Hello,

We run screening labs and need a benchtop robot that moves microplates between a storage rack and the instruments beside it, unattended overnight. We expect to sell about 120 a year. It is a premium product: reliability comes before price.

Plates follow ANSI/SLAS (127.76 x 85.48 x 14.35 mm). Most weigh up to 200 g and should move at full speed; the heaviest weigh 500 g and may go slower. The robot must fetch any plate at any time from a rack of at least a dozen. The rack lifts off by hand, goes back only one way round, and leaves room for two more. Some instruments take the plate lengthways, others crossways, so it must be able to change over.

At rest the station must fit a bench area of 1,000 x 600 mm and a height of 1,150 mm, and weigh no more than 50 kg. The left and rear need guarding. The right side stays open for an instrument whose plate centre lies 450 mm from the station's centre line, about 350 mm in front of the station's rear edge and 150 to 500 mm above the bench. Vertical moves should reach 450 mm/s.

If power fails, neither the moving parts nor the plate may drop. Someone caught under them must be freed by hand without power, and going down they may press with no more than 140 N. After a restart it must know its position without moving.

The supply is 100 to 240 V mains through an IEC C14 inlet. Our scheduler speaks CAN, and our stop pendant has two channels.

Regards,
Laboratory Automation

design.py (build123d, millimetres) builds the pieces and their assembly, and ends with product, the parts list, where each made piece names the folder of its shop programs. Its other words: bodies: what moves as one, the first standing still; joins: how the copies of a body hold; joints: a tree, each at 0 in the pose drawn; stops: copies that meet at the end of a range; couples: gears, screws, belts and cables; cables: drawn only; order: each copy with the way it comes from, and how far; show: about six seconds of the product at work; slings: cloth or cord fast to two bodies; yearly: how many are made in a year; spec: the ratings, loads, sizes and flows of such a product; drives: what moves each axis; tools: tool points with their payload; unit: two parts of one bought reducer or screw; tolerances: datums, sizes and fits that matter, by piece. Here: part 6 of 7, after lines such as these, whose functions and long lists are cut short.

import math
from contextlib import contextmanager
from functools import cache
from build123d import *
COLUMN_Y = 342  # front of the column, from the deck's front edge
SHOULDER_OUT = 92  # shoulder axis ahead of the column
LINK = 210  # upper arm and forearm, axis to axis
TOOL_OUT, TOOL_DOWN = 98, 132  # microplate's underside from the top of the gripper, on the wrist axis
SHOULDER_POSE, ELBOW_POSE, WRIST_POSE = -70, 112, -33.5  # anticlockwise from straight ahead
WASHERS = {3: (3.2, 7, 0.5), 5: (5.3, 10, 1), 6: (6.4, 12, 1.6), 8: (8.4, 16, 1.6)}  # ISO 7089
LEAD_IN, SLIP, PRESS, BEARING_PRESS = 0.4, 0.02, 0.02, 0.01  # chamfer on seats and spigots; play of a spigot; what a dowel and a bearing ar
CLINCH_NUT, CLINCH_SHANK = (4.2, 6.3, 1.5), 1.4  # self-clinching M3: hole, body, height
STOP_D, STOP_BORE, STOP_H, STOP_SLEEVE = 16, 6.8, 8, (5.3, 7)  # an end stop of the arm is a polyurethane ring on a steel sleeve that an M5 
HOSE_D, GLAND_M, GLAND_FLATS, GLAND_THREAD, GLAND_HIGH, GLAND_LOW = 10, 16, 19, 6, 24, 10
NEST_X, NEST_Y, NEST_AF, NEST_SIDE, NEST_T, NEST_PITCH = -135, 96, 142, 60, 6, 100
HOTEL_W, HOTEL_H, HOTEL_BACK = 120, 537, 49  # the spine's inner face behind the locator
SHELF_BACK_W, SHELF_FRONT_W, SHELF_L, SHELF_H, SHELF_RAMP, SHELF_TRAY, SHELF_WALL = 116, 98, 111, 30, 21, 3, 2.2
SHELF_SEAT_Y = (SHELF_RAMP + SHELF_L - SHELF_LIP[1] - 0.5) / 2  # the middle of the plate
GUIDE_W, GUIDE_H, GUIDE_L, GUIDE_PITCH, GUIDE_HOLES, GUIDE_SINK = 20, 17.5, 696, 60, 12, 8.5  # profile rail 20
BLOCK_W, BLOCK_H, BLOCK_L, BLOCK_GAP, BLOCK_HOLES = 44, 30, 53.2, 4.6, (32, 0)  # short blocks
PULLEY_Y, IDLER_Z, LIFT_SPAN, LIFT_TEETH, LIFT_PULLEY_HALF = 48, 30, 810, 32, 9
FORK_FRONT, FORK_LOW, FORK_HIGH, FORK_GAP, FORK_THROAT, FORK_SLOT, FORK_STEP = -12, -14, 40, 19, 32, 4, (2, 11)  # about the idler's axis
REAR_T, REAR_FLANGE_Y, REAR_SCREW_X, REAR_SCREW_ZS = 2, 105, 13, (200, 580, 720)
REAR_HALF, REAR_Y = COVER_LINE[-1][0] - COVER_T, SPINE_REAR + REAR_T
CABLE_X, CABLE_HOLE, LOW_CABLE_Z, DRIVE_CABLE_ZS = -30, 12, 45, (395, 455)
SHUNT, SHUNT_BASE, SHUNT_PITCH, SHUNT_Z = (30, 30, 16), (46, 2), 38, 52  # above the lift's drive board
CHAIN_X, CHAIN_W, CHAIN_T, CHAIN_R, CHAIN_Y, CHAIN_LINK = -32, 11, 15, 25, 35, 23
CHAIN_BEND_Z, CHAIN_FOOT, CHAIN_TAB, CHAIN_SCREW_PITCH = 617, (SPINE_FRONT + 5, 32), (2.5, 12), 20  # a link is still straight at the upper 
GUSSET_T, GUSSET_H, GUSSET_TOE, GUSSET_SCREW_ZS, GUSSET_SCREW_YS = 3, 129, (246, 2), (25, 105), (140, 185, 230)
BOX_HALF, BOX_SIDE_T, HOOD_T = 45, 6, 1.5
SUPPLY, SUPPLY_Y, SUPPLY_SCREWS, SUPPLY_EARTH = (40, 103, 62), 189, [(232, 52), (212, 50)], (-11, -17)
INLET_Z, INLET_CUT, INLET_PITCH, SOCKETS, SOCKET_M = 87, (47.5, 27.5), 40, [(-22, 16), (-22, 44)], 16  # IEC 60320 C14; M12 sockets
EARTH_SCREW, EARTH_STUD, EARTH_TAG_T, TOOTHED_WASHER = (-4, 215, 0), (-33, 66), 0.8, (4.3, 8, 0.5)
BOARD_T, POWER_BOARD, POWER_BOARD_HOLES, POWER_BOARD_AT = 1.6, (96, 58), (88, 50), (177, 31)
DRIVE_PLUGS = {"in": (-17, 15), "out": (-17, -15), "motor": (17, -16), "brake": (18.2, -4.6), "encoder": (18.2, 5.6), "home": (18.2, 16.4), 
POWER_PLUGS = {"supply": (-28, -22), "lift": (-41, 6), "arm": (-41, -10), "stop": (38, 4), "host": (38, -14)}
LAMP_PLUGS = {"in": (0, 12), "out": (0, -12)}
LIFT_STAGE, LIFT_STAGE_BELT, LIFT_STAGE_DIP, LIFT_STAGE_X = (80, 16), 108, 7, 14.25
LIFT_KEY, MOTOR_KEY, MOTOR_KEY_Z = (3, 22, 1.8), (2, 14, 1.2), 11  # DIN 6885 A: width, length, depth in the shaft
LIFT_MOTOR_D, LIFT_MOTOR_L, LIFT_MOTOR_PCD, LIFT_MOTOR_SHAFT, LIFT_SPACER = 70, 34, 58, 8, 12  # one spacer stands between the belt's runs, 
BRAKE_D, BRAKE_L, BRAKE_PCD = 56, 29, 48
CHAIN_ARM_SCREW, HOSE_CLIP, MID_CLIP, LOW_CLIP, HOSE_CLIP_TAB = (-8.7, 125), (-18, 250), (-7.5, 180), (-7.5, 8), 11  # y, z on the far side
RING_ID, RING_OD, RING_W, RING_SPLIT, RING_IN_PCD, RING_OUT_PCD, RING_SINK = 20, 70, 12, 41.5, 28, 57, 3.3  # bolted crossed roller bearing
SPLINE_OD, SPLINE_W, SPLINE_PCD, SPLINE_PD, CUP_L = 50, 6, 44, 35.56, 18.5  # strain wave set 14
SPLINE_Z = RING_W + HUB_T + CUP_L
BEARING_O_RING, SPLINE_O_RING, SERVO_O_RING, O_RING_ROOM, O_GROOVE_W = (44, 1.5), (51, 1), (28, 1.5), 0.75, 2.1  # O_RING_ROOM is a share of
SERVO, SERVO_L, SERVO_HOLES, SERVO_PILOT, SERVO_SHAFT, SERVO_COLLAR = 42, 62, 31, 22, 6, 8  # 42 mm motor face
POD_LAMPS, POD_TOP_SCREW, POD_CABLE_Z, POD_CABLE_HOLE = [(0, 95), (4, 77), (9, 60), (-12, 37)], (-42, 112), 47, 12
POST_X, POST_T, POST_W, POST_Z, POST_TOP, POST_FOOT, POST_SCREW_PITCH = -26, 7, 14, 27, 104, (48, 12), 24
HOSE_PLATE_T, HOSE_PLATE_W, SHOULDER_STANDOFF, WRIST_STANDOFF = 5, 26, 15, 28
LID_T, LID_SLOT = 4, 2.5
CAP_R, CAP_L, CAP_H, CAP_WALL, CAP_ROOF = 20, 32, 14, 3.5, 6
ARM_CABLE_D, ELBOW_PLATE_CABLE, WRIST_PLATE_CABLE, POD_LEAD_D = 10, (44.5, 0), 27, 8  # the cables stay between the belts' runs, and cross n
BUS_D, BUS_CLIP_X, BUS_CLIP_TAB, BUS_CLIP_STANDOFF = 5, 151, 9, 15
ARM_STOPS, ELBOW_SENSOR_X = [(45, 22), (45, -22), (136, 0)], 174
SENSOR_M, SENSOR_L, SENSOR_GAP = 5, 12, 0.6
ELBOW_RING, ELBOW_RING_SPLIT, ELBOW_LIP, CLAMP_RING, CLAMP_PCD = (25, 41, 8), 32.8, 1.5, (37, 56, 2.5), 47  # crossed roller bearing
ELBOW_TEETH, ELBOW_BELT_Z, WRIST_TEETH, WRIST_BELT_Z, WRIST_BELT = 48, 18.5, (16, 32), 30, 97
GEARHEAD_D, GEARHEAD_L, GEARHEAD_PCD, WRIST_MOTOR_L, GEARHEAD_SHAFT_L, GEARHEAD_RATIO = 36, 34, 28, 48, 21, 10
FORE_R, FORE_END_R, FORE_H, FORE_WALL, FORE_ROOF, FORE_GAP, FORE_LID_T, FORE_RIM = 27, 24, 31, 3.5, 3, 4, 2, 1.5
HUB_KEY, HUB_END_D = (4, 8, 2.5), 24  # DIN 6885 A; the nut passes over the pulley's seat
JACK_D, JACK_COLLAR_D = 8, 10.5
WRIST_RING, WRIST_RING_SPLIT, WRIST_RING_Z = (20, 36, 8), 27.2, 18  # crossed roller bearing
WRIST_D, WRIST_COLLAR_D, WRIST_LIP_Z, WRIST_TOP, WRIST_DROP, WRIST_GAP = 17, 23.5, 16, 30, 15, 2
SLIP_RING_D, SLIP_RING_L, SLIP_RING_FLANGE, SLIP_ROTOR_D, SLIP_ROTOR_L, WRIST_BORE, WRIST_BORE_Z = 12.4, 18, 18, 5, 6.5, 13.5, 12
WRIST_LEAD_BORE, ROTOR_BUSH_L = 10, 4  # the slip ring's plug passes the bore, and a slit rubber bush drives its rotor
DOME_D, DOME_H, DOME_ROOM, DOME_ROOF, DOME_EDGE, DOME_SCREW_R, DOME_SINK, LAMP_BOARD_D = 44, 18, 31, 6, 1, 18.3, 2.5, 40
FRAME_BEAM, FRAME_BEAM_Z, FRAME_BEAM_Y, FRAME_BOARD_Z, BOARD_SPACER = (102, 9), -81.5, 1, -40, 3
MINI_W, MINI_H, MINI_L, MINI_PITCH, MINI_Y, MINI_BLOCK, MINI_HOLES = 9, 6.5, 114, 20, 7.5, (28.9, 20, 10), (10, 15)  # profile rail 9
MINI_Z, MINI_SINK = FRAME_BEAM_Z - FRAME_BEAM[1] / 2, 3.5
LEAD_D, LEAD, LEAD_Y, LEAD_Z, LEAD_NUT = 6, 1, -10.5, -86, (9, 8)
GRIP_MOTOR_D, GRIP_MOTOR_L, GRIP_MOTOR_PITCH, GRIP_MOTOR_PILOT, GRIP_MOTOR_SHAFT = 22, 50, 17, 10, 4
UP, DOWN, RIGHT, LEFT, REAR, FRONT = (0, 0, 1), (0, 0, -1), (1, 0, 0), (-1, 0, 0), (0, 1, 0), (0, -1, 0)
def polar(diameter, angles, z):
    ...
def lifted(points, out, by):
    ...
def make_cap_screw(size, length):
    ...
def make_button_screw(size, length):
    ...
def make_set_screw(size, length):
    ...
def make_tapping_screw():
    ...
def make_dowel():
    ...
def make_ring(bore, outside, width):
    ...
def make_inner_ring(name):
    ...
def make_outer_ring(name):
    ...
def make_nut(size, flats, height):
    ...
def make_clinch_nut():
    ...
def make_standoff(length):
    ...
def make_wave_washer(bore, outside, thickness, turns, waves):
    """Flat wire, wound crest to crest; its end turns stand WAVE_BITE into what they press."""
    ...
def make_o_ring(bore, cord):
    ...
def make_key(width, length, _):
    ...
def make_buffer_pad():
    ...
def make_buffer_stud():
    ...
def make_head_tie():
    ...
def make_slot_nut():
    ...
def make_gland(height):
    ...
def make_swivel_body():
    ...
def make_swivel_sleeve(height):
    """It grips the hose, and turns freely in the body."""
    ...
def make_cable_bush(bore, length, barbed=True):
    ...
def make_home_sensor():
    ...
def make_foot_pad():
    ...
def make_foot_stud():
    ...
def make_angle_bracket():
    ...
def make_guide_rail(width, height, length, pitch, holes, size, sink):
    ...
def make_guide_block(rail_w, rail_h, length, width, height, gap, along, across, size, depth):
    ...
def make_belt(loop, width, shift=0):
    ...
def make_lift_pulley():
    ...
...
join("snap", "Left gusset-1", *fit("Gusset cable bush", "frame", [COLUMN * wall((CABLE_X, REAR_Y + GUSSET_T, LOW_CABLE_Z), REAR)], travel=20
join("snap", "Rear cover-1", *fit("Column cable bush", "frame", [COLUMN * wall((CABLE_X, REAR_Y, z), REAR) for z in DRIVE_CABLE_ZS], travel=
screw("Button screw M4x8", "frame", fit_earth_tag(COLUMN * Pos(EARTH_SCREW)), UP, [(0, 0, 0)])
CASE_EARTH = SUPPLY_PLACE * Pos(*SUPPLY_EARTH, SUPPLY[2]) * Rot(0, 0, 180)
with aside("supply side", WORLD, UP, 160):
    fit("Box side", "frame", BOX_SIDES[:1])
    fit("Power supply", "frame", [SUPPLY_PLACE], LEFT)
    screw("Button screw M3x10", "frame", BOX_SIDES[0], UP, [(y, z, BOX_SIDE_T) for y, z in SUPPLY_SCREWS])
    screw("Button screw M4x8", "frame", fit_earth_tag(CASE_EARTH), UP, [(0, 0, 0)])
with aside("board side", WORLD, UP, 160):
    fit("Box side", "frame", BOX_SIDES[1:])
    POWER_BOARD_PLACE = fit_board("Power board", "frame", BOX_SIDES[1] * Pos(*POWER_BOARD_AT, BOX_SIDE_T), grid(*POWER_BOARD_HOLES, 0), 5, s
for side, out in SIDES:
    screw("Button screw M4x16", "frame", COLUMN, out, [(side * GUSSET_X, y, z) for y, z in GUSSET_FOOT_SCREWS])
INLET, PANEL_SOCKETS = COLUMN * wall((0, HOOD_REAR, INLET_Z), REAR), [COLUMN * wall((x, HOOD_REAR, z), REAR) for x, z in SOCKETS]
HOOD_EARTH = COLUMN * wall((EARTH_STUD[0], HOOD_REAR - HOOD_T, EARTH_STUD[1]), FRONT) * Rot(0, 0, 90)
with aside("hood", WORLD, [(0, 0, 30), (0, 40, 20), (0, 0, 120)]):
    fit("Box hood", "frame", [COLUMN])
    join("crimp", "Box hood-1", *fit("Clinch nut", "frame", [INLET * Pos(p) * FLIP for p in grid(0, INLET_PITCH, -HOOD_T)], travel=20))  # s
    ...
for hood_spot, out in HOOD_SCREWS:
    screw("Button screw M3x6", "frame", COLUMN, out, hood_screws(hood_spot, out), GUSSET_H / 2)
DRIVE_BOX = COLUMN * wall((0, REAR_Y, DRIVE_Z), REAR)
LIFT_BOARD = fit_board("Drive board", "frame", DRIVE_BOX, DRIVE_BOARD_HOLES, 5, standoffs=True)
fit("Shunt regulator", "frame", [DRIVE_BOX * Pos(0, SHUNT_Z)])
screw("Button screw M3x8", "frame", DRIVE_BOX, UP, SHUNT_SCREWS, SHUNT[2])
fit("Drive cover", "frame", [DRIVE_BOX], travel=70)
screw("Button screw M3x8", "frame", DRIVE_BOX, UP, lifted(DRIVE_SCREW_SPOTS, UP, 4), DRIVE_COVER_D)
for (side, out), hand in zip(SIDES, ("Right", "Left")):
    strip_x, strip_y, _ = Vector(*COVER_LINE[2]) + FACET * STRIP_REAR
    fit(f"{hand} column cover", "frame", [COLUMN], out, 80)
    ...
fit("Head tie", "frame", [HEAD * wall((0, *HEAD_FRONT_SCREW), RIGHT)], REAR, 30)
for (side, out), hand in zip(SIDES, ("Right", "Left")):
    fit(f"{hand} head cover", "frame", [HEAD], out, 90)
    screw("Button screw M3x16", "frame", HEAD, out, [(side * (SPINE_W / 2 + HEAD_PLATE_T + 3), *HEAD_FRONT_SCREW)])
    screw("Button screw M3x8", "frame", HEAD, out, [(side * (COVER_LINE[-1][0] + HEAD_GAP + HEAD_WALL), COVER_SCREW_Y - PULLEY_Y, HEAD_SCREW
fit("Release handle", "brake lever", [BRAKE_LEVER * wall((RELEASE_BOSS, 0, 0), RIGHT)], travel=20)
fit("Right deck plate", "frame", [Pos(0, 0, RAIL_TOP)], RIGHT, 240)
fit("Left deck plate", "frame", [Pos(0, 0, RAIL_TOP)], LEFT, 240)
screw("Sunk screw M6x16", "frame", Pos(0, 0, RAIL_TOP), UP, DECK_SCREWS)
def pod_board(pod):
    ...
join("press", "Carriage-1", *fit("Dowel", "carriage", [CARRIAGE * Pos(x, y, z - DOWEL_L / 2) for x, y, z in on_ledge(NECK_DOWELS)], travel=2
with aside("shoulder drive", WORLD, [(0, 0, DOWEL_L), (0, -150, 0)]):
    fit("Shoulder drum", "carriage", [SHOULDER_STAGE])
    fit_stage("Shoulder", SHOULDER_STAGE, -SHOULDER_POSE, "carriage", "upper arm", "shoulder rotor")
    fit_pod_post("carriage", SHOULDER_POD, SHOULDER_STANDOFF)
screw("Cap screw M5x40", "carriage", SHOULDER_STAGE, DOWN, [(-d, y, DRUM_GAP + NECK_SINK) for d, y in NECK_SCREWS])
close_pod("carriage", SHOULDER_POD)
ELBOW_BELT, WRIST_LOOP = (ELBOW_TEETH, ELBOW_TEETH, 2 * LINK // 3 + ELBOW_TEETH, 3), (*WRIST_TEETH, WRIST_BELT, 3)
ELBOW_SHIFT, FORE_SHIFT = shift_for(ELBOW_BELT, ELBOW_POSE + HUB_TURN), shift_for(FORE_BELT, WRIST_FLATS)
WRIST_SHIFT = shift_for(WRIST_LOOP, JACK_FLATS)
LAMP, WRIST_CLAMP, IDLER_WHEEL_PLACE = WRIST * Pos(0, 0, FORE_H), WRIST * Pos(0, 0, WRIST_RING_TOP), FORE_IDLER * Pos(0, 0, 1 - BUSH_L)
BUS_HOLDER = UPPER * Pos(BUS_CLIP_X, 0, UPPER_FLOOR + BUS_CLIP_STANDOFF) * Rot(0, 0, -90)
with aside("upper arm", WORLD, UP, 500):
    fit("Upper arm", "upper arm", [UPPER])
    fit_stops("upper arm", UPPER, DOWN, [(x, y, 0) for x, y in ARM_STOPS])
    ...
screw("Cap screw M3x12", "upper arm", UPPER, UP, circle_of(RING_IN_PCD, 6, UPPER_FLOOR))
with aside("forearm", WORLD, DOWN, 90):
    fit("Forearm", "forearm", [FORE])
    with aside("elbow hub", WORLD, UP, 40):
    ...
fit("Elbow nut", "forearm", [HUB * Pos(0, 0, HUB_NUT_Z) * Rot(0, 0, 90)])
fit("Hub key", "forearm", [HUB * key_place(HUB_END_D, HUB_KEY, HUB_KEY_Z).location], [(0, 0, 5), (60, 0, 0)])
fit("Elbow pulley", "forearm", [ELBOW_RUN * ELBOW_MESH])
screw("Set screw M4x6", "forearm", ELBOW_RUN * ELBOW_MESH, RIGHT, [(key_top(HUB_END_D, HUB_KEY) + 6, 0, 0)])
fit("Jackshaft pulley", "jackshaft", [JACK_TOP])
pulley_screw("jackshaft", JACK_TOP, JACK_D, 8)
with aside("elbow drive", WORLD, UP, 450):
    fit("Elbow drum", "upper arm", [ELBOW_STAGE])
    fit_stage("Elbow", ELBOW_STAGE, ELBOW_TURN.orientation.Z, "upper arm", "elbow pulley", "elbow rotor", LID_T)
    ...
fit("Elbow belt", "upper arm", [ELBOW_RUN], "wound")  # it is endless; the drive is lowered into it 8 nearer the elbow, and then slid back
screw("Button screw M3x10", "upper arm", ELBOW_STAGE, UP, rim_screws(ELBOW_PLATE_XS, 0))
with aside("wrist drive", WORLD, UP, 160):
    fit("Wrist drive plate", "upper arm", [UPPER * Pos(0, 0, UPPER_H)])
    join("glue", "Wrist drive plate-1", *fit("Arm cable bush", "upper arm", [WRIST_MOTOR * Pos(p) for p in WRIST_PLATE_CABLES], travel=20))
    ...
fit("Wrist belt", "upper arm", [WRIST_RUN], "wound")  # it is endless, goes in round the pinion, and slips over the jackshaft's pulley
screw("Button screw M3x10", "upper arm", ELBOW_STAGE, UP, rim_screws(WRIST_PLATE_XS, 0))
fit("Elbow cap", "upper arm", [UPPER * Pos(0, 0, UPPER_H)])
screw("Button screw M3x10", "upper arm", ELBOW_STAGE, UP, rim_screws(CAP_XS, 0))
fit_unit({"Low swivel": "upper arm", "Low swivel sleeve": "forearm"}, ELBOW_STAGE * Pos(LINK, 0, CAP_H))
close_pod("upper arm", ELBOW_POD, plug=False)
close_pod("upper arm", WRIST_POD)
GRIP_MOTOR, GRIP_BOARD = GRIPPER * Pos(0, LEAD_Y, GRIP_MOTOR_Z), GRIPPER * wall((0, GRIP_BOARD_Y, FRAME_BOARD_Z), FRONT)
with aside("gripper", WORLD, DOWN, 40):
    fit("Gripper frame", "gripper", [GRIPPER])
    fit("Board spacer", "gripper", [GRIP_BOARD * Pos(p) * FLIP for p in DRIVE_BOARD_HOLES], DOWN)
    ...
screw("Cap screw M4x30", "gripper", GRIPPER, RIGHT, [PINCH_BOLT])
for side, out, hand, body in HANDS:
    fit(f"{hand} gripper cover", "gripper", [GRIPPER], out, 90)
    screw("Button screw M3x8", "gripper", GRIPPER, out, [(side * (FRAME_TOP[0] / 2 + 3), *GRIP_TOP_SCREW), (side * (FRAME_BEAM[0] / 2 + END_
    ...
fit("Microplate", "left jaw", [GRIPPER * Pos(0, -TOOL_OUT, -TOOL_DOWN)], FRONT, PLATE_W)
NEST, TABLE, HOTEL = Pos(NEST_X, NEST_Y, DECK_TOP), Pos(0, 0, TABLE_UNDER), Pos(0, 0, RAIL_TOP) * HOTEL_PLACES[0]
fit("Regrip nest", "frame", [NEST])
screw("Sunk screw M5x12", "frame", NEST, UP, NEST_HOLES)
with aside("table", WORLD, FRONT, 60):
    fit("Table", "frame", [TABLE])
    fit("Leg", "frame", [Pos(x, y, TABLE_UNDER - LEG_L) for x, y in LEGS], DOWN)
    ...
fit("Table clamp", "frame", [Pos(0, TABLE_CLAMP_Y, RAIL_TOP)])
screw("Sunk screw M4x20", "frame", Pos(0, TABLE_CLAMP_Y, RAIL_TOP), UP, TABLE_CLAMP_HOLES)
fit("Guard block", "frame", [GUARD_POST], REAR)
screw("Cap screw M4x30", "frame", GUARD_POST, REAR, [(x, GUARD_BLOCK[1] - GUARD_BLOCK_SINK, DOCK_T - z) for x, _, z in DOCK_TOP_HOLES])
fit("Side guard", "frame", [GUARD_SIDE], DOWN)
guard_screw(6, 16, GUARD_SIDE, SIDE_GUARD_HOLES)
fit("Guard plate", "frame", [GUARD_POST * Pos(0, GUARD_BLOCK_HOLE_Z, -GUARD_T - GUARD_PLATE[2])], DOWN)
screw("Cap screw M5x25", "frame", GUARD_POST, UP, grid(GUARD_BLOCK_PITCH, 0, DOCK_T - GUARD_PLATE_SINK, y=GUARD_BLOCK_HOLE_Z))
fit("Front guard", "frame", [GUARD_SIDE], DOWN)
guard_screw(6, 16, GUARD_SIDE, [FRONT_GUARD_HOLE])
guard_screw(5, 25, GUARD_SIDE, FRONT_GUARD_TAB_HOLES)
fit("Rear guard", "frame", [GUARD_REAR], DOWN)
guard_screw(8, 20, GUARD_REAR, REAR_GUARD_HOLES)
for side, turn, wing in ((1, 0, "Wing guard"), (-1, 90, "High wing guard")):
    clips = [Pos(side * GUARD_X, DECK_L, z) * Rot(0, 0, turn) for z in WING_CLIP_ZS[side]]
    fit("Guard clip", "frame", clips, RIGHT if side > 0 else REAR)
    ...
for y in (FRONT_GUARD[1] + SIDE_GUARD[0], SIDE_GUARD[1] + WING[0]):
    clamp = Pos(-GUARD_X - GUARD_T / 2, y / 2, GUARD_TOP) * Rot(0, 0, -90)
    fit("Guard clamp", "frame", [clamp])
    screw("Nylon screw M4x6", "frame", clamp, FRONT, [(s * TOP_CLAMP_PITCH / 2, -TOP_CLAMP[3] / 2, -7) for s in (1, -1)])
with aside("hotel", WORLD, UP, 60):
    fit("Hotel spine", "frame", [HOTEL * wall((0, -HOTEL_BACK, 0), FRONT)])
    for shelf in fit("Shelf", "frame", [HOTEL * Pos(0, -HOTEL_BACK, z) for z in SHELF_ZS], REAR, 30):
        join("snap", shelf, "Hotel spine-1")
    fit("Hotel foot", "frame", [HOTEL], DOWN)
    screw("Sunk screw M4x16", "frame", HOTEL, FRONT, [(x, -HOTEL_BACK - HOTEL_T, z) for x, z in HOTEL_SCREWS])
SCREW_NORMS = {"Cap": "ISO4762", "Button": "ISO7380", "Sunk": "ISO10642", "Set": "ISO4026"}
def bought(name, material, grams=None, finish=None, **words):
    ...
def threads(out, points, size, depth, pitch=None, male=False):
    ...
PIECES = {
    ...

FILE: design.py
    "Thin nut M6": {"bought": "ISO4035 M6"},
    "Nut M4": {"bought": "ISO4032 M4"},
    "Clinch nut": bought("self-clinching nut M3", "steel", finish="zinc steel", threads=threads(UP, [(0, 0, CLINCH_NUT[2])], 3, CLINCH_NUT[2] + CLINCH_SHANK)),
    "Washer M3": {"bought": "ISO7089 M3"},
    "Washer M5": {"bought": "ISO7089 M5"},
    "Washer M6": {"bought": "ISO7089 M6"},
    "Washer M8": {"bought": "ISO7089 M8"},
    "Board spacer": bought("spacer 3.2 x 6 x 3", "brass"),
    "Gusset cable bush": bought("snap bush 12 x 14 for 3 mm sheet", "PA6", finish="black plastic"),
    "Column cable bush": bought("snap bush 12 x 14 for 2 mm sheet", "PA6", finish="black plastic"),
    "Arm cable bush": bought("cable bush 10 x 12 x 4", "PA6", finish="black plastic"),
    "Tapping screw 2.9x9.5": {"bought": "TAPPING 2.9x9.5"},
    **{name: {"bought": f"{SCREW_NORMS[name.split()[0]]} {name.split()[-1]}"} for name in PLACES if name.split()[0] in SCREW_NORMS and name.split()[1] == "screw"},
}


# ================================================================ motion and wiring
def belted(follows, drive, wheel, driver, belt, **ratio):
    return {"follows": follows, "drive": drive, "between": [wheel, driver], "belt": f"{belt}-1", **ratio}


def hinge(name, on, place, moves=None, **words):
    return {"name": name, "type": "hinge", "on": on, "moves": moves or name, "at": spot(place), "axis": heading(place, UP), **words}


def slide(name, on, moves, place, way, least, most):
    return {"name": name, "type": "slide", "on": on, "moves": moves, "at": spot(place), "axis": heading(place, way), "range": [least, most]}


def reach(place, out=0, up=0):
    """Joint values that hold the plate over a place, drawn back by out along its y and raised by up."""
    x, y, z = spot(place, 0, TOOL_OUT + out, up)
    y -= COLUMN_Y - SHOULDER_OUT
    bend = 2 * math.degrees(math.acos(math.hypot(x, y) / (2 * LINK)))
    swing = math.degrees(math.atan2(x, -y)) - bend / 2
    values = {"lift": z + TOOL_DOWN - GRIPPER.position.Z, "shoulder": swing - SHOULDER_POSE, "elbow": bend - ELBOW_POSE, "wrist": place.orientation.Z - swing - bend - WRIST_POSE}
    return {joint: round(value, 1) for joint, value in values.items()}


def fits(size, diameter, *points, position=0.025):
    """Bores (a capital letter) or journals of one size, each given by a point on its axis."""
    return [{"at": list(point), "d": diameter, "size": size, "position": position} for point in points]


def faces(place, *points):
    """Flat faces that lie within plus or minus place of where they are drawn."""
    return [{"at": list(point), "place": place} for point in points]


def toleranced(*features, datums=()):
    return {"general": "ISO 2768-mK", **({"datums": [list(point) for point in datums]} if datums else {}), "features": [feature for group in features for feature in group]}


def on_axis(*zs, x=0, y=0):
    return [(x, y, z) for z in zs]


DRUM_FITS = fits("H6", RING_OD, *on_axis(RING_W / 2), position=0.022) + fits("H6", SPLINE_OD, *on_axis(SPLINE_Z + 1), position=0.022)


PLATE_OUT = 105  # how far the plate is drawn back to clear the hotel
ON_SHELF, ON_NEST = HOTEL * Pos(0, SHELF_SEAT_Y - HOTEL_BACK, SHELF_ZS[-3] + SHELF_TRAY), NEST * Pos(0, 0, NEST_T) * Rot(0, 0, -90)


def via(body, frame, *points):
    return [(body, Vector(spot(frame, *point))) for point in points]


def plug(body, board, plugs, name, height=6):
    return via(body, board, (*plugs[name], BOARD_T + height))


def cable(d, *runs, finish="black rubber"):
    points = [point for run in runs for point in run]
    spots_on = [points[0][1], *[p for _, p in points], points[-1][1]]
    return {"d": d, "finish": finish,
            "through": [[body, list(p), [round(c, 3) for c in (ahead - behind).normalized()]] for (body, p), behind, ahead in zip(points, spots_on, spots_on[2:])]}


def motor_leads(body, pod, top):
    """Windings and encoder of a pod's motor, whose rear end is at top."""
    return [cable(3, via(body, pod, (-4, -21, top - 22), (-14, -27, top - 20), (-30, -27, 66), (-38, -24, 63)), plug(body, pod_board(pod), DRIVE_PLUGS, "motor")),
            cable(3, via(body, pod, (-6, -17, top - 6), (-16, -25, top - 3), (-30, -27, 90), (-38, -24, 87)), plug(body, pod_board(pod), DRIVE_PLUGS, "encoder"))]


SERVO_TOP, EARTH_WIRE = POST_Z + SERVO_L, "green and yellow plastic"
CHAIN_WAY = [(CHAIN_X, CHAIN_Y, z) for z in (CHAIN_RUNS[0][1], 60, 200)]
CHAIN_BEND = [(CHAIN_X, CHAIN_Y + CHAIN_R + y, CHAIN_BEND_Z + z) for y, z, _ in [(-CHAIN_R, -40, 0), *polar(2 * CHAIN_R, range(180, -1, -45), 0), (CHAIN_R, -40, 0)]]
HOSE_WAY = (via("carriage", HOSE_HOLDER, (0, 8, 6), (0, -12, 6)) + via("carriage", CARRIAGE, (-15.5, -18, 279), (-11, -21, 298), (-7, -33, 317), (-4, -51, 329), (-2, -72, 332), (-1, -95, 325), (0, -113, 307))
            + via("carriage", ELBOW_POD, (0, 0, POST_TOP + HOSE_PLATE_T + GLAND_HIGH + 2), (0, 0, POST_TOP + HOSE_PLATE_T + 8)))

LOOP_WAY = (via("forearm", ELBOW_STAGE, (LINK, 0, CAP_H), (LINK, 0, CAP_H + 20)) + via("forearm", FORE, (12, 0, 141), (50, 0, 168), (103, 0, 174), (158, 0, 158), (199, 0, 115))
            + via("forearm", LAMP, (0, 0, DOME_H + 24), (0, 0, DOME_H)))
SHOULDER_BOARD, ELBOW_BOARD, WRIST_BOARD = [pod_board(pod) for pod in (SHOULDER_POD, ELBOW_POD, WRIST_POD)]
UP_THE_COLUMN = [(CABLE_X, REAR_Y + 8, DRIVE_CABLE_ZS[1] - 3), (CABLE_X, REAR_Y - 4, DRIVE_CABLE_ZS[1] + 1), (CABLE_X - 6, 108, 480), (CABLE_X - 9, 108, 520), (CABLE_X - 9, 108, 740)]

# Mains, 100 to 240 V, 4 A fuse: inlet to the supply; its three earth wires to screws of their own in the foot plate, the hood and the supply's case.
# Logic rail, 36 V 0.4 A: supply, 1 A fuse on the power board, bus cable; each drive board makes 5 V and 3.3 V from it for its encoder.
# Motor rail, 36 V: supply, 8 A fuse, two force-guided relays in series and a soft start, then a 4 A fuse each for the lift and the arm; their plugs bear 5 A a contact.
#   The shunt regulator on the lift's board burns the 25 W that the sinking arm feeds back. The host's CAN bus enters by the lower panel socket.
# Stop: the two channels of the pendant, on the upper socket, hold the relays in. Once they have dropped, only its reset button brings them back, and only if neither has welded.
#   The lift's brake (0.25 A) has a line of its own through both relays, which no motor can feed; it grips in 20 ms, while the rail's capacitors still hold the arm up.
#   With no power on, one hand presses the brake's handle aside and the other lifts the arm (71 N); let go, the brake's springs bring the handle back and grip again.
# Bus cable (both rails, ground, CAN): power board to the lift's drive board; power board, energy chain, shoulder, hose, elbow, wrist;
#   from there, behind a 0.75 A fuse, by 1 A plugs through the loop, the lamp board and the slip ring to the gripper.
#   Each lead is made up with its plugs, which pass the bushes, glands and the wrist shaft lengthways.
#   Each hose ends in a swivel on its joint's axis, so it never twists. The cable in it is torsion cable for 360 degrees a metre, and lies loose over 350 at the shoulder and 430 at the elbow.
# Each motor hangs on the three-phase bridge (2 A, 3.8 A peak) of the drive board beside it, and its absolute encoder on that board's serial port, so every axis knows
#   its place and its rotor's angle at power-up, and none moves to find home. The elbow's sensor is a check on its belt.
# The lamp board shows the logic rail in blue and the motor rail in amber.
CABLES = [
    cable(4, via("frame", INLET, (-8, 0, -26), (-8, 0, -34)), via("frame", COLUMN, (14, 196, 82), (22, 188, 72), (24, 186, SUPPLY[2]))),
    cable(2.5, via("frame", INLET, (14, -4, -26), (14, -5, -34)), via("frame", COLUMN, (-10, 194, 62), (-6, 184, 24), (-4, 188, 6), (-4, 196, 2), (-4, 202, 1)), finish=EARTH_WIRE),
    cable(2.5, via("frame", INLET, (16, -8, -26), (16, -10, -34)), via("frame", COLUMN, (-12, 212, 62), (-12, 228, 62)), via("frame", HOOD_EARTH, (0, -19, 7), (0, -14, 2)), finish=EARTH_WIRE),
    cable(2.5, via("frame", INLET, (10, 4, -26), (10, 3, -34)), via("frame", COLUMN, (-5, 201, 85), (6, 195, 73)), via("frame", CASE_EARTH, (1, -19, 4.5), (0, -14, 2)), finish=EARTH_WIRE),
    cable(4, via("frame", COLUMN, (BOX_HALF - SUPPLY[0], 152, 12), (-12, 152, 12)), plug("frame", POWER_BOARD_PLACE, POWER_PLUGS, "supply")),
    *[cable(4, via("frame", place, (0, 0, -12), (0, 0, -20)), plug("frame", POWER_BOARD_PLACE, POWER_PLUGS, name)) for place, name in zip(PANEL_SOCKETS, ("host", "stop"))],
    cable(BUS_D, plug("frame", POWER_BOARD_PLACE, POWER_PLUGS, "lift"),
          via("frame", COLUMN, (CABLE_X, REAR_Y + 7, LOW_CABLE_Z + 2.6), (CABLE_X, REAR_Y - 4, LOW_CABLE_Z + 3), (CABLE_X - 1, 104, 62), (CABLE_X - 2, 102, 90), (CABLE_X - 2, 102, 350),
              (CABLE_X - 1, 104, 378), (CABLE_X, REAR_Y - 4, DRIVE_CABLE_ZS[0] - 2), (CABLE_X, REAR_Y + 6, DRIVE_CABLE_ZS[0] - 1), (-20, 144, 402), (2, 150, 422), (15, 143, 433)),
          plug("frame", LIFT_BOARD, DRIVE_PLUGS, "in")),
    cable(4, plug("frame", LIFT_BOARD, DRIVE_PLUGS, "motor"), via("frame", COLUMN, (-24, 143, 418), (-31, 143, 438), *lifted(UP_THE_COLUMN, RIGHT, 2.2), (-36, 109, 775), (-35, 114, 787), (-28, 122, 790), (-20, 125, 792)),
          via("frame", LIFT_MOTOR, (-4, -LIFT_MOTOR_D / 2, -22))),
    cable(3, plug("frame", LIFT_BOARD, DRIVE_PLUGS, "brake"), via("frame", COLUMN, (-27, 140, 424), (-35, 141, 438), *lifted(UP_THE_COLUMN, LEFT, 2.2), (-42, 110, 780)),
          via("frame", LIFT_BRAKE, (-10, BRAKE_D / 2 - 2, 16))),
    cable(3, plug("frame", LIFT_BOARD, DRIVE_PLUGS, "encoder"), via("frame", COLUMN, (-24, 140, 446), *lifted(UP_THE_COLUMN, UP, 3.6), (-34, 104, 782), (-29, 110, 796)),
          via("frame", LIFT_MOTOR, (-17, -LIFT_MOTOR_D / 2 + 4, -28))),
    cable(4, plug("frame", LIFT_BOARD, DRIVE_PLUGS, "out"), via("frame", DRIVE_BOX, (-24, -10, 22), (-29, 10, 18), (-26, 36, 10), (-SHUNT[0] / 2, SHUNT_Z - 8, 8))),
    cable(BUS_D, plug("frame", POWER_BOARD_PLACE, POWER_PLUGS, "arm"),
          via("frame", COLUMN, (CABLE_X, REAR_Y + 8, LOW_CABLE_Z - 4), (CABLE_X, REAR_Y - 5, LOW_CABLE_Z - 3), (CABLE_X, 92, 26), (CABLE_X, 66, 5), (CABLE_X, 50, 2), (CABLE_X, 38, 11), *CHAIN_WAY, *CHAIN_BEND),
          via("carriage", COLUMN, (CHAIN_X, *CHAIN_RUNS[1])), via("carriage", CARRIAGE, (-31.3, 55, 111)), via("carriage", ARM_HOLDER, (0, BUS_CLIP_TAB, 5.4), (0, 0, 3.5)),
          via("carriage", CARRIAGE, (-27.5, 33, 94.8), (-24, 23, 89), (-20, 14, 83.8), (-19, 5, 78.6), (-19, -5, 72.8), (-19, -12.5, 66), (-19.7, -16, 56), (-23, -15.8, 43), (-26.8, -12.3, 30)),
          via("carriage", LOW_HOLDER, (2.5, 10, 6), (2.5, -4, 6)), via("carriage", CARRIAGE, (-25, -12.5, -5), (-18, -18, -11.5), (-11.5, -28, -13.5), (-4.5, -48, -12.5)),
          via("carriage", SHOULDER_POD, (-51, 2.6, POD_CABLE_Z + 1), (-44, 6, POD_CABLE_Z + 5), (-43, 13, 72)), plug("carriage", SHOULDER_BOARD, DRIVE_PLUGS, "in")),
    cable(BUS_D, plug("carriage", SHOULDER_BOARD, DRIVE_PLUGS, "out"), via("carriage", SHOULDER_POD, (-42, 6, 54), (-50, -2.6, POD_CABLE_Z + 1)),
          via("carriage", CARRIAGE, (0, -46, -14), (-6.5, -26, -15.5), (-15, -14, -13.5), (-24, -7, -6.5)), via("carriage", LOW_HOLDER, (-2.5, -4, 6), (-2.5, 10, 6)),
          via("carriage", CARRIAGE, (-28.5, -6.5, 50), (-28.8, -7.5, 110), (-28.8, -7.5, 150)), via("carriage", MID_HOLDER, (0, BUS_CLIP_TAB, 5.4), (0, 0, 3.5)),
          via("carriage", CARRIAGE, (-25.3, -9.5, 193), (-24, -15, 208), (-19, -18, 226)), HOSE_WAY,
          via("upper arm", ELBOW_POD, (-2, 2, POST_TOP - 2), (-13, 13, 97), (-28, 25, 99), (-38, 25, 95)), plug("upper arm", ELBOW_BOARD, DRIVE_PLUGS, "in")),
    cable(HOSE_D, HOSE_WAY),
    *motor_leads("carriage", SHOULDER_POD, SERVO_TOP - SHOULDER_STANDOFF),
    *motor_leads("upper arm", ELBOW_POD, SERVO_TOP),
    *motor_leads("upper arm", WRIST_POD, GEARHEAD_L + WRIST_MOTOR_L + POST_Z - WRIST_STANDOFF),
    cable(BUS_D, plug("upper arm", ELBOW_BOARD, DRIVE_PLUGS, "out"), via("upper arm", ELBOW_POD, (-37, 25, 61), (-16, 28.5, 58), (12, 28, 52), (29, 15, 43), (35.7, 2, 29), (35.8, 1, 14), (39, 1, 3)),
          via("upper arm", UPPER, (43, 1.5, 52), (44.5, 1.5, 38), (49, 1, 25), (59, 0, 20), (69.5, 0, 25), (WRIST_MOTOR_X - WRIST_PLATE_CABLE, 0, 38)),
          via("upper arm", WRIST_POD, (-28, 0, 9), (-31.8, 0, 22), (-32.2, 0, 30), (-35.3, 3, 39), (-42, 10, 54), (-43, 14, 74)), plug("upper arm", WRIST_BOARD, DRIVE_PLUGS, "in")),
    cable(2.5, via("upper arm", UPPER, (ELBOW_SENSOR_X, 0, SENSOR_L + SENSOR_GAP - FORE_GAP), (ELBOW_SENSOR_X - 2, -2, 16), (162, -8, 13), (140, -9, 7), (70, -7, 7), (50, -4, 17), (44.5, -2.5, 36), (43, -2.5, 52)),
          via("upper arm", ELBOW_POD, (38.5, -2.5, 3), (35.8, -3, 14), (35, -5, 30), (26, -20, 48), (0, -31, 66), (-26, -29, 90), (-38, -23, 98)), plug("upper arm", ELBOW_BOARD, DRIVE_PLUGS, "home")),
    cable(BUS_D, plug("upper arm", WRIST_BOARD, DRIVE_PLUGS, "tool"), via("upper arm", WRIST_POD, (-44, -5, 82), (-44, -5, 62), (-42, -9, 49), (-37, -21, 45), (-22, -29, 43), (4, -31, 36), (24, -19, 25), (WRIST_PLATE_CABLE, -2, 12)),
          via("upper arm", UPPER, (WRIST_MOTOR_X + WRIST_PLATE_CABLE, 0, 38), (133, 0, 27.5)), via("upper arm", BUS_HOLDER, (0, -5, 3.5), (0, 2.5, 3.7)),
          via("upper arm", UPPER, (162, 0, 28.5), (173, 0, 37), (186, 0, 39.5), (198, 0, 40), (207, 0, 46)), LOOP_WAY,
          via("forearm", LAMP, (0, 1, DOME_H - DOME_ROOF), (0, 6, 9)), plug("forearm", LAMP, LAMP_PLUGS, "in")),
    cable(HOSE_D, LOOP_WAY),
    cable(2.5, plug("forearm", LAMP, LAMP_PLUGS, "out"), via("forearm", LAMP, (0, -7, 9.5), (0, -2, 8), (0, 0, BOARD_T + 2))),
    cable(3, via("gripper", LAMP, (0, 0, BOARD_T - SLIP_RING_L - SLIP_ROTOR_L)), via("gripper", GRIPPER, (0, 0, -11), (3, 1.5, -15)), plug("gripper", GRIP_BOARD, DRIVE_PLUGS, "tool")),
    *[cable(2.5, via("gripper", GRIP_MOTOR, (GRIP_MOTOR_D / 2, 0, z), (17, 2, z - 2)), plug("gripper", GRIP_BOARD, DRIVE_PLUGS, name)) for z, name in ((24, "motor"), (46, "encoder"))],
    cable(2, via("gripper", GRIP_BOARD, *[(DRIVE_PLUGS["out"][0], DRIVE_PLUGS["out"][1] + y, BOARD_T + z) for y, z in ((2, 6), (-2, 12), (4, 18), (9, 12), (4, 6))])),  # the bus's 120 ohm end plug
]

if __name__ == "__main__":
    assembly = Compound(children=[
        *[place * make_side_rail() for place in PLACES["Side rail"]],  # Side rail
        *[place * make_cross_rail() for place in PLACES["Cross rail"]],  # Cross rail
        *[place * make_spine() for place in PLACES["Spine"]],  # Spine
        *[place * make_corner_block() for place in PLACES["Corner block"]],  # Corner block
        *[place * make_docking_block() for place in PLACES["Docking block"]],  # Docking block
        *[place * make_foot_plate() for place in PLACES["Foot plate"]],  # Foot plate
        *[place * make_leg() for place in PLACES["Leg"]],  # Leg
        *[place * make_tab_holder() for place in PLACES["Tab holder"]],  # Tab holder
        *[place * make_docking_tab() for place in PLACES["Docking tab"]],  # Docking tab
        *[place * make_table_clamp() for place in PLACES["Table clamp"]],  # Table clamp
        *[place * make_locator() for place in PLACES["Locator"]],  # Locator
        *[place * make_guard_clip() for place in PLACES["Guard clip"]],  # Guard clip
        *[place * make_guard_clamp() for place in PLACES["Guard clamp"]],  # Guard clamp
        *[place * make_guard_block() for place in PLACES["Guard block"]],  # Guard block
        *[place * make_stop_block() for place in PLACES["Stop block"]],  # Stop block
        *[place * make_idler_fork() for place in PLACES["Idler fork"]],  # Idler fork
        *[place * make_motor_head_plate() for place in PLACES["Motor head plate"]],  # Motor head plate
        *[place * make_far_head_plate() for place in PLACES["Far head plate"]],  # Far head plate
        *[place * make_pod_post() for place in PLACES["Pod post"]],  # Pod post
        *[place * make_hose_plate() for place in PLACES["Hose plate"]],  # Hose plate
        *[place * make_box_side() for place in PLACES["Box side"]],  # Box side
        *[place * make_gripper_frame() for place in PLACES["Gripper frame"]],  # Gripper frame
        *[place * make_right_end_plate() for place in PLACES["Right end plate"]],  # Right end plate
        *[place * make_left_end_plate() for place in PLACES["Left end plate"]],  # Left end plate
        *[place * make_right_jaw() for place in PLACES["Right jaw"]],  # Right jaw
        *[place * make_left_jaw() for place in PLACES["Left jaw"]],  # Left jaw
        *[place * make_motor_plate() for place in PLACES["Motor plate"]],  # Motor plate
        *[place * make_clamp_ring() for place in PLACES["Clamp ring"]],  # Clamp ring
        *[place * make_right_deck_plate() for place in PLACES["Right deck plate"]],  # Right deck plate
        *[place * make_left_deck_plate() for place in PLACES["Left deck plate"]],  # Left deck plate
        *[place * make_table() for place in PLACES["Table"]],  # Table
        *[place * make_regrip_nest() for place in PLACES["Regrip nest"]],  # Regrip nest
        *[place * make_carriage() for place in PLACES["Carriage"]],  # Carriage
        *[place * make_shoulder_drum() for place in PLACES["Shoulder drum"]],  # Shoulder drum
        *[place * make_elbow_drum() for place in PLACES["Elbow drum"]],  # Elbow drum
        *[place * make_upper_arm() for place in PLACES["Upper arm"]],  # Upper arm
        *[place * make_forearm() for place in PLACES["Forearm"]],  # Forearm
        *[place * make_elbow_drive_plate() for place in PLACES["Elbow drive plate"]],  # Elbow drive plate
        *[place * make_wrist_drive_plate() for place in PLACES["Wrist drive plate"]],  # Wrist drive plate
        *[place * make_elbow_cap() for place in PLACES["Elbow cap"]],  # Elbow cap
        *[place * make_wrist_clamp() for place in PLACES["Wrist clamp"]],  # Wrist clamp
        *[place * make_forearm_lid() for place in PLACES["Forearm lid"]],  # Forearm lid
        *[place * make_hotel_foot() for place in PLACES["Hotel foot"]],  # Hotel foot
        *[place * make_hotel_spine() for place in PLACES["Hotel spine"]],  # Hotel spine
        *[place * make_guard_plate() for place in PLACES["Guard plate"]],  # Guard plate
        *[place * make_shelf() for place in PLACES["Shelf"]],  # Shelf
        *[place * make_front_guard() for place in PLACES["Front guard"]],  # Front guard
        *[place * make_side_guard() for place in PLACES["Side guard"]],  # Side guard
        *[place * make_wing_guard() for place in PLACES["Wing guard"]],  # Wing guard
        *[place * make_high_wing_guard() for place in PLACES["High wing guard"]],  # High wing guard
        *[place * make_rear_guard() for place in PLACES["Rear guard"]],  # Rear guard
        *[place * make_right_column_cover() for place in PLACES["Right column cover"]],  # Right column cover
        *[place * make_left_column_cover() for place in PLACES["Left column cover"]],  # Left column cover
        *[place * make_rear_cover() for place in PLACES["Rear cover"]],  # Rear cover
        *[place * make_right_gusset() for place in PLACES["Right gusset"]],  # Right gusset
        *[place * make_left_gusset() for place in PLACES["Left gusset"]],  # Left gusset
        *[place * make_box_hood() for place in PLACES["Box hood"]],  # Box hood
        *[place * make_right_strip() for place in PLACES["Right strip"]],  # Right strip
        *[place * make_left_strip() for place in PLACES["Left strip"]],  # Left strip
        *[place * make_right_head_cover() for place in PLACES["Right head cover"]],  # Right head cover
        *[place * make_left_head_cover() for place in PLACES["Left head cover"]],  # Left head cover
        *[place * make_drive_cover() for place in PLACES["Drive cover"]],  # Drive cover
        *[place * make_pod_screw_half() for place in PLACES["Pod screw half"]],  # Pod screw half
        *[place * make_pod_boss_half() for place in PLACES["Pod boss half"]],  # Pod boss half
        *[place * make_right_gripper_cover() for place in PLACES["Right gripper cover"]],  # Right gripper cover
        *[place * make_left_gripper_cover() for place in PLACES["Left gripper cover"]],  # Left gripper cover

        *[place * make_idler_axle() for place in PLACES["Idler axle"]],  # Idler axle
        *[place * make_lift_shaft() for place in PLACES["Lift shaft"]],  # Lift shaft
        *[place * make_output_hub() for place in PLACES["Output hub"]],  # Output hub
        *[place * make_elbow_hub() for place in PLACES["Elbow hub"]],  # Elbow hub
        *[place * make_jackshaft() for place in PLACES["Jackshaft"]],  # Jackshaft
        *[place * make_wrist_shaft() for place in PLACES["Wrist shaft"]],  # Wrist shaft
        *[place * make_eccentric_bush() for place in PLACES["Eccentric bush"]],  # Eccentric bush
        *[place * make_cup_washer() for place in PLACES["Cup washer"]],  # Cup washer
        *[place * make_finger() for place in PLACES["Finger"]],  # Finger
        *[place * make_finger_pad() for place in PLACES["Finger pad"]],  # Finger pad
        *[place * make_lamp_dome() for place in PLACES["Lamp dome"]],  # Lamp dome
        *[place * make_power_board() for place in PLACES["Power board"]],  # Power board
        *[place * make_drive_board() for place in PLACES["Drive board"]],  # Drive board
        *[place * make_lamp_board() for place in PLACES["Lamp board"]],  # Lamp board
        *[place * make_elbow_nut() for place in PLACES["Elbow nut"]],  # Elbow nut
        *[place * make_wrist_nut() for place in PLACES["Wrist nut"]],  # Wrist nut
        *[place * make_idler_wheel() for place in PLACES["Idler wheel"]],  # Idler wheel
        *[place * make_chain_arm() for place in PLACES["Chain arm"]],  # Chain arm
        *[place * make_microplate() for place in PLACES["Microplate"]],  # Microplate
        *[place * make_lift_motor_case() for place in PLACES["Lift motor"]],  # Lift motor
        *[place * make_lift_motor_rotor() for place in PLACES["Lift motor rotor"]],  # Lift motor rotor
        *[place * make_brake_body() for place in PLACES["Lift brake"]],  # Lift brake
        *[place * make_brake_disc() for place in PLACES["Lift brake disc"]],  # Lift brake disc
        *[place * make_brake_lever() for place in PLACES["Lift brake lever"]],  # Lift brake lever
        *[place * make_release_handle() for place in PLACES["Release handle"]],  # Release handle
        *[place * make_servo_case() for place in PLACES["Servo"]],  # Servo
        *[place * make_servo_rotor() for place in PLACES["Servo rotor"]],  # Servo rotor
        *[place * make_wrist_motor_case() for place in PLACES["Wrist gearmotor"]],  # Wrist gearmotor
        *[place * make_wrist_motor_shaft() for place in PLACES["Wrist gearmotor shaft"]],  # Wrist gearmotor shaft
        *[place * make_grip_motor_case() for place in PLACES["Grip gearmotor"]],  # Grip gearmotor
        *[place * make_grip_motor_shaft() for place in PLACES["Grip gearmotor shaft"]],  # Grip gearmotor shaft
        *[place * make_circular_spline() for place in PLACES["Shoulder circular spline"]],  # Shoulder circular spline
        *[place * make_flexspline() for place in PLACES["Shoulder flexspline"]],  # Shoulder flexspline
        *[place * make_wave_generator() for place in PLACES["Shoulder wave generator"]],  # Shoulder wave generator
        *[place * make_circular_spline() for place in PLACES["Elbow circular spline"]],  # Elbow circular spline
        *[place * make_flexspline() for place in PLACES["Elbow flexspline"]],  # Elbow flexspline
        *[place * make_wave_generator() for place in PLACES["Elbow wave generator"]],  # Elbow wave generator
        *[place * make_joint_bearing_outer() for place in PLACES["Joint bearing outer ring"]],  # Joint bearing outer ring
        *[place * make_joint_bearing_inner() for place in PLACES["Joint bearing inner ring"]],  # Joint bearing inner ring
        *[place * make_ring(ELBOW_RING_SPLIT + 0.4, *ELBOW_RING[1:]) for place in PLACES["Elbow bearing outer ring"]],  # Elbow bearing outer ring
        *[place * make_ring(ELBOW_RING[0], ELBOW_RING_SPLIT, ELBOW_RING[2]) for place in PLACES["Elbow bearing inner ring"]],  # Elbow bearing inner ring
        *[place * make_ring(WRIST_RING_SPLIT + 0.4, *WRIST_RING[1:]) for place in PLACES["Wrist bearing outer ring"]],  # Wrist bearing outer ring
        *[place * make_ring(WRIST_RING[0], WRIST_RING_SPLIT, WRIST_RING[2]) for place in PLACES["Wrist bearing inner ring"]],  # Wrist bearing inner ring
        *[place * make_outer_ring("684") for place in PLACES["Bearing 684 outer ring"]],  # Bearing 684 outer ring
        *[place * make_inner_ring("684") for place in PLACES["Bearing 684 inner ring"]],  # Bearing 684 inner ring
        *[place * make_outer_ring("688") for place in PLACES["Bearing 688 outer ring"]],  # Bearing 688 outer ring
        *[place * make_inner_ring("688") for place in PLACES["Bearing 688 inner ring"]],  # Bearing 688 inner ring
        *[place * make_outer_ring("6800") for place in PLACES["Bearing 6800 outer ring"]],  # Bearing 6800 outer ring
        *[place * make_inner_ring("6800") for place in PLACES["Bearing 6800 inner ring"]],  # Bearing 6800 inner ring
        *[place * make_outer_ring("63801") for place in PLACES["Bearing 63801 outer ring"]],  # Bearing 63801 outer ring
        *[place * make_inner_ring("63801") for place in PLACES["Bearing 63801 inner ring"]],  # Bearing 63801 inner ring
        *[place * make_guide_rail(GUIDE_W, GUIDE_H, GUIDE_L, GUIDE_PITCH, GUIDE_HOLES, 5, GUIDE_SINK) for place in PLACES["Lift rail"]],  # Lift rail
        *[place * make_guide_block(GUIDE_W, GUIDE_H, BLOCK_L, BLOCK_W, BLOCK_H, BLOCK_GAP, *BLOCK_HOLES[::-1], 5, 6) for place in PLACES["Lift rail block"]],  # Lift rail block
        *[place * make_guide_rail(MINI_W, MINI_H, MINI_L, MINI_PITCH, len(MINI_SCREWS), 3, MINI_SINK) for place in PLACES["Jaw rail"]],  # Jaw rail
        *[place * make_guide_block(MINI_W, MINI_H, *MINI_BLOCK, 2, *MINI_HOLES, 3, 3.5) for place in PLACES["Jaw rail block"]],  # Jaw rail block
        *[place * make_lead_screw() for place in PLACES["Lead screw"]],  # Lead screw
        *[place * make_ring(LEAD_D + 0.06, LEAD_NUT[0] - 2 * SLIP, LEAD_NUT[1]) for place in PLACES["Right lead nut"]],  # Right lead nut
        *[place * make_ring(LEAD_D + 0.06, LEAD_NUT[0] - 2 * SLIP, LEAD_NUT[1]) for place in PLACES["Left lead nut"]],  # Left lead nut
        *[place * make_mitre_gear(GRIP_MOTOR_SHAFT) for place in PLACES["Motor mitre gear"]],  # Motor mitre gear
        *[place * make_mitre_gear(LEAD_D) for place in PLACES["Screw mitre gear"]],  # Screw mitre gear
        *[place * make_belt(LIFT_BELT, 15) for place in PLACES["Lift belt"]],  # Lift belt
        *[place * make_belt(LIFT_STAGE_LOOP, 9) for place in PLACES["Lift stage belt"]],  # Lift stage belt
        *[place * make_belt(ELBOW_BELT, 9, ELBOW_SHIFT) for place in PLACES["Elbow belt"]],  # Elbow belt
        *[place * make_belt(WRIST_LOOP, 6, WRIST_SHIFT) for place in PLACES["Wrist belt"]],  # Wrist belt
        *[place * make_belt(FORE_BELT, 6, FORE_SHIFT) for place in PLACES["Forearm belt"]],  # Forearm belt
        *[place * make_belt_clamp() for place in PLACES["Belt clamp"]],  # Belt clamp
        *[place * make_lift_pulley() for place in PLACES["Lift pulley"]],  # Lift pulley
        *[place * make_lift_idler() for place in PLACES["Lift idler"]],  # Lift idler
        *[place * make_lift_wheel(LIFT_WHEEL_TURN) for place in PLACES["Lift wheel"]],  # Lift wheel
        *[place * make_pinion_pulley(LIFT_STAGE[1], 10, LIFT_MOTOR_SHAFT, MOTOR_KEY) for place in PLACES["Lift pinion"]],  # Lift pinion
        *[place * make_pinion_pulley(WRIST_TEETH[0], 7, SERVO_SHAFT) for place in PLACES["Wrist pinion"]],  # Wrist pinion
        *[place * make_arm_pulley(WRIST_TEETH[1], 7, JACK_D, (JACK_COLLAR_D, 1)) for place in PLACES["Jackshaft pulley"]],  # Jackshaft pulley
        *[place * make_arm_pulley(WRIST_TEETH[1], 7, WRIST_D) for place in PLACES["Wrist pulley"]],  # Wrist pulley
        *[place * make_arm_pulley(ELBOW_TEETH, 10, HUB_END_D, recess=ELBOW_RECESS, key=HUB_KEY) for place in PLACES["Elbow pulley"]],  # Elbow pulley
        *[place * make_elbow_drive_pulley() for place in PLACES["Elbow drive pulley"]],  # Elbow drive pulley
        *[place * make_key(*LIFT_KEY) for place in PLACES["Lift key"]],  # Lift key
        *[place * make_key(*MOTOR_KEY) for place in PLACES["Motor key"]],  # Motor key
        *[place * make_key(*HUB_KEY) for place in PLACES["Hub key"]],  # Hub key
        *[place * make_slip_ring_case() for place in PLACES["Slip ring"]],  # Slip ring
        *[place * make_slip_ring_rotor() for place in PLACES["Slip ring rotor"]],  # Slip ring rotor
        *[place * make_ring(SLIP_ROTOR_D - 0.1, WRIST_LEAD_BORE + 0.06, ROTOR_BUSH_L) for place in PLACES["Rotor bush"]],  # Rotor bush
        *[place * make_o_ring(*BEARING_O_RING) for place in PLACES["Bearing O-ring"]],  # Bearing O-ring
        *[place * make_o_ring(*SPLINE_O_RING) for place in PLACES["Spline O-ring"]],  # Spline O-ring
        *[place * make_o_ring(*SERVO_O_RING) for place in PLACES["Servo O-ring"]],  # Servo O-ring
        *[place * make_wave_washer(10.2, 13, 0.2, 3, 3.5) for place in PLACES["Wave washer 10"]],  # Wave washer 10
        *[place * make_wave_washer(4.1, 5.8, 0.15, 5, 2.5) for place in PLACES["Wave washer 4"]],  # Wave washer 4
        *[place * make_plunger_body() for place in PLACES["Plunger"]],  # Plunger
        *[place * make_plunger_ball() for place in PLACES["Plunger ball"]],  # Plunger ball
        *[place * make_buffer_pad() for place in PLACES["Buffer pad"]],  # Buffer pad
        *[place * make_buffer_stud() for place in PLACES["Buffer stud"]],  # Buffer stud
        *[place * make_end_cap() for place in PLACES["End cap"]],  # End cap
        *[place * make_head_tie() for place in PLACES["Head tie"]],  # Head tie
        *[place * make_set_screw(4, 6) for place in PLACES["Nylon screw M4x6"]],  # Nylon screw M4x6
        *[place * make_p_clip(BUS_D, BUS_CLIP_TAB) for place in PLACES["Bus clip"]],  # Bus clip
        *[place * make_power_supply() for place in PLACES["Power supply"]],  # Power supply
        *[place * make_mains_inlet() for place in PLACES["Mains inlet"]],  # Mains inlet
        *[place * make_panel_socket() for place in PLACES["Panel socket"]],  # Panel socket
        *[place * make_nut(SOCKET_M, 19, 3) for place in PLACES["Socket lock nut"]],  # Socket lock nut
        *[place * make_earth_tag() for place in PLACES["Earth tag"]],  # Earth tag
        *[place * make_home_sensor() for place in PLACES["Home sensor"]],  # Home sensor
        *[place * make_nut(SENSOR_M, 7, 2.5) for place in PLACES["Sensor lock nut"]],  # Sensor lock nut
        *[place * make_energy_chain() for place in PLACES["Energy chain"]],  # Energy chain
        *[place * make_p_clip(HOSE_D, HOSE_CLIP_TAB) for place in PLACES["Hose clip"]],  # Hose clip
        *[place * make_swivel_body() for place in PLACES["Hose swivel"]],  # Hose swivel
        *[place * make_swivel_sleeve(GLAND_HIGH) for place in PLACES["Hose swivel sleeve"]],  # Hose swivel sleeve
        *[place * make_swivel_body() for place in PLACES["Low swivel"]],  # Low swivel
        *[place * make_swivel_sleeve(GLAND_LOW) for place in PLACES["Low swivel sleeve"]],  # Low swivel sleeve
        *[place * make_gland(GLAND_LOW) for place in PLACES["Low gland"]],  # Low gland
        *[place * make_hole_plug() for place in PLACES["Hole plug"]],  # Hole plug
        *[place * make_ring(*STOP_SLEEVE, STOP_H) for place in PLACES["Stop sleeve"]],  # Stop sleeve
        *[place * make_ring(STOP_BORE, STOP_D, STOP_H) for place in PLACES["Stop ring"]],  # Stop ring
        *[place * make_ring(*TOOTHED_WASHER) for place in PLACES["Toothed washer"]],  # Toothed washer
        *[place * make_shunt_regulator() for place in PLACES["Shunt regulator"]],  # Shunt regulator
        *[place * make_foot_pad() for place in PLACES["Foot pad"]],  # Foot pad
        *[place * make_foot_stud() for place in PLACES["Foot stud"]],  # Foot stud
        *[place * make_angle_bracket() for place in PLACES["Angle bracket"]],  # Angle bracket
        *[place * make_slot_nut() for place in PLACES["Slot nut"]],  # Slot nut
        *[place * make_standoff(5) for place in PLACES["Standoff M3x5"]],  # Standoff M3x5
        *[place * make_standoff(15) for place in PLACES["Standoff M3x15"]],  # Standoff M3x15
        *[place * make_standoff(28) for place in PLACES["Standoff M3x28"]],  # Standoff M3x28
        *[place * make_ring(4.3, 7, LIFT_SPACER) for place in PLACES["Motor spacer"]],  # Motor spacer
        *[place * make_ring(JACK_D + 0.1, JACK_COLLAR_D, FORK_GAP / 2 - LIFT_PULLEY_HALF) for place in PLACES["Shim ring"]],  # Shim ring
        *[place * make_ring(JACK_D + 0.1, JACK_COLLAR_D, 2 * (LIFT_PULLEY_HALF - JACK_W)) for place in PLACES["Idler sleeve"]],  # Idler sleeve
        *[place * make_ring(JACK_D + 0.1, JACK_COLLAR_D, HUB_L - 2 * JACK_W) for place in PLACES["Jackshaft sleeve"]],  # Jackshaft sleeve
        *[place * make_strip_tape() for place in PLACES["Strip tape"]],  # Strip tape
        *[place * make_dowel() for place in PLACES["Dowel"]],  # Dowel
        *[place * make_nut(6, 10, 3) for place in PLACES["Thin nut M6"]],  # Thin nut M6
        *[place * make_nut(4, 7, 3.2) for place in PLACES["Nut M4"]],  # Nut M4
        *[place * make_clinch_nut() for place in PLACES["Clinch nut"]],  # Clinch nut
        *[place * make_ring(*WASHERS[3]) for place in PLACES["Washer M3"]],  # Washer M3
        *[place * make_ring(*WASHERS[5]) for place in PLACES["Washer M5"]],  # Washer M5
        *[place * make_ring(*WASHERS[6]) for place in PLACES["Washer M6"]],  # Washer M6
        *[place * make_ring(*WASHERS[8]) for place in PLACES["Washer M8"]],  # Washer M8
        *[place * make_ring(3.2, 6, BOARD_SPACER) for place in PLACES["Board spacer"]],  # Board spacer
        *[place * make_cable_bush(CABLE_HOLE, GUSSET_T) for place in PLACES["Gusset cable bush"]],  # Gusset cable bush
        *[place * make_cable_bush(CABLE_HOLE, REAR_T) for place in PLACES["Column cable bush"]],  # Column cable bush
        *[place * make_cable_bush(ARM_CABLE_D, LID_T, barbed=False) for place in PLACES["Arm cable bush"]],  # Arm cable bush
        *[place * make_tapping_screw() for place in PLACES["Tapping screw 2.9x9.5"]],  # Tapping screw 2.9x9.5
        *[place * make_button_screw(3, 4) for place in PLACES["Button screw M3x4"]],  # Button screw M3x4
        *[place * make_button_screw(3, 5) for place in PLACES["Button screw M3x5"]],  # Button screw M3x5
        *[place * make_button_screw(3, 6) for place in PLACES["Button screw M3x6"]],  # Button screw M3x6
        *[place * make_button_screw(3, 8) for place in PLACES["Button screw M3x8"]],  # Button screw M3x8
        *[place * make_button_screw(3, 10) for place in PLACES["Button screw M3x10"]],  # Button screw M3x10
        *[place * make_button_screw(3, 12) for place in PLACES["Button screw M3x12"]],  # Button screw M3x12
        *[place * make_button_screw(3, 16) for place in PLACES["Button screw M3x16"]],  # Button screw M3x16
        *[place * make_button_screw(4, 8) for place in PLACES["Button screw M4x8"]],  # Button screw M4x8
        *[place * make_button_screw(4, 16) for place in PLACES["Button screw M4x16"]],  # Button screw M4x16
        *[place * make_button_screw(4, 20) for place in PLACES["Button screw M4x20"]],  # Button screw M4x20
        *[place * make_button_screw(5, 10) for place in PLACES["Button screw M5x10"]],  # Button screw M5x10
        *[place * make_button_screw(5, 12) for place in PLACES["Button screw M5x12"]],  # Button screw M5x12
        *[place * make_button_screw(5, 25) for place in PLACES["Button screw M5x25"]],  # Button screw M5x25
        *[place * make_button_screw(6, 16) for place in PLACES["Button screw M6x16"]],  # Button screw M6x16
        *[place * make_button_screw(8, 20) for place in PLACES["Button screw M8x20"]],  # Button screw M8x20
        *[place * make_cap_screw(2, 6) for place in PLACES["Cap screw M2x6"]],  # Cap screw M2x6
        *[place * make_cap_screw(2.5, 8) for place in PLACES["Cap screw M2.5x8"]],  # Cap screw M2.5x8
        *[place * make_cap_screw(2.5, 20) for place in PLACES["Cap screw M2.5x20"]],  # Cap screw M2.5x20
        *[place * make_cap_screw(3, 6) for place in PLACES["Cap screw M3x6"]],  # Cap screw M3x6
        *[place * make_cap_screw(3, 8) for place in PLACES["Cap screw M3x8"]],  # Cap screw M3x8
        *[place * make_cap_screw(3, 10) for place in PLACES["Cap screw M3x10"]],  # Cap screw M3x10
        *[place * make_cap_screw(3, 12) for place in PLACES["Cap screw M3x12"]],  # Cap screw M3x12
        *[place * make_cap_screw(3, 16) for place in PLACES["Cap screw M3x16"]],  # Cap screw M3x16
        *[place * make_cap_screw(3, 20) for place in PLACES["Cap screw M3x20"]],  # Cap screw M3x20
        *[place * make_cap_screw(3, 25) for place in PLACES["Cap screw M3x25"]],  # Cap screw M3x25
        *[place * make_cap_screw(3, 30) for place in PLACES["Cap screw M3x30"]],  # Cap screw M3x30
        *[place * make_cap_screw(3, 35) for place in PLACES["Cap screw M3x35"]],  # Cap screw M3x35
        *[place * make_cap_screw(4, 12) for place in PLACES["Cap screw M4x12"]],  # Cap screw M4x12
        *[place * make_cap_screw(4, 16) for place in PLACES["Cap screw M4x16"]],  # Cap screw M4x16

        *[place * make_cap_screw(4, 20) for place in PLACES["Cap screw M4x20"]],  # Cap screw M4x20
        *[place * make_cap_screw(4, 25) for place in PLACES["Cap screw M4x25"]],  # Cap screw M4x25
        *[place * make_cap_screw(4, 30) for place in PLACES["Cap screw M4x30"]],  # Cap screw M4x30
        *[place * make_cap_screw(5, 12) for place in PLACES["Cap screw M5x12"]],  # Cap screw M5x12
        *[place * make_cap_screw(5, 16) for place in PLACES["Cap screw M5x16"]],  # Cap screw M5x16
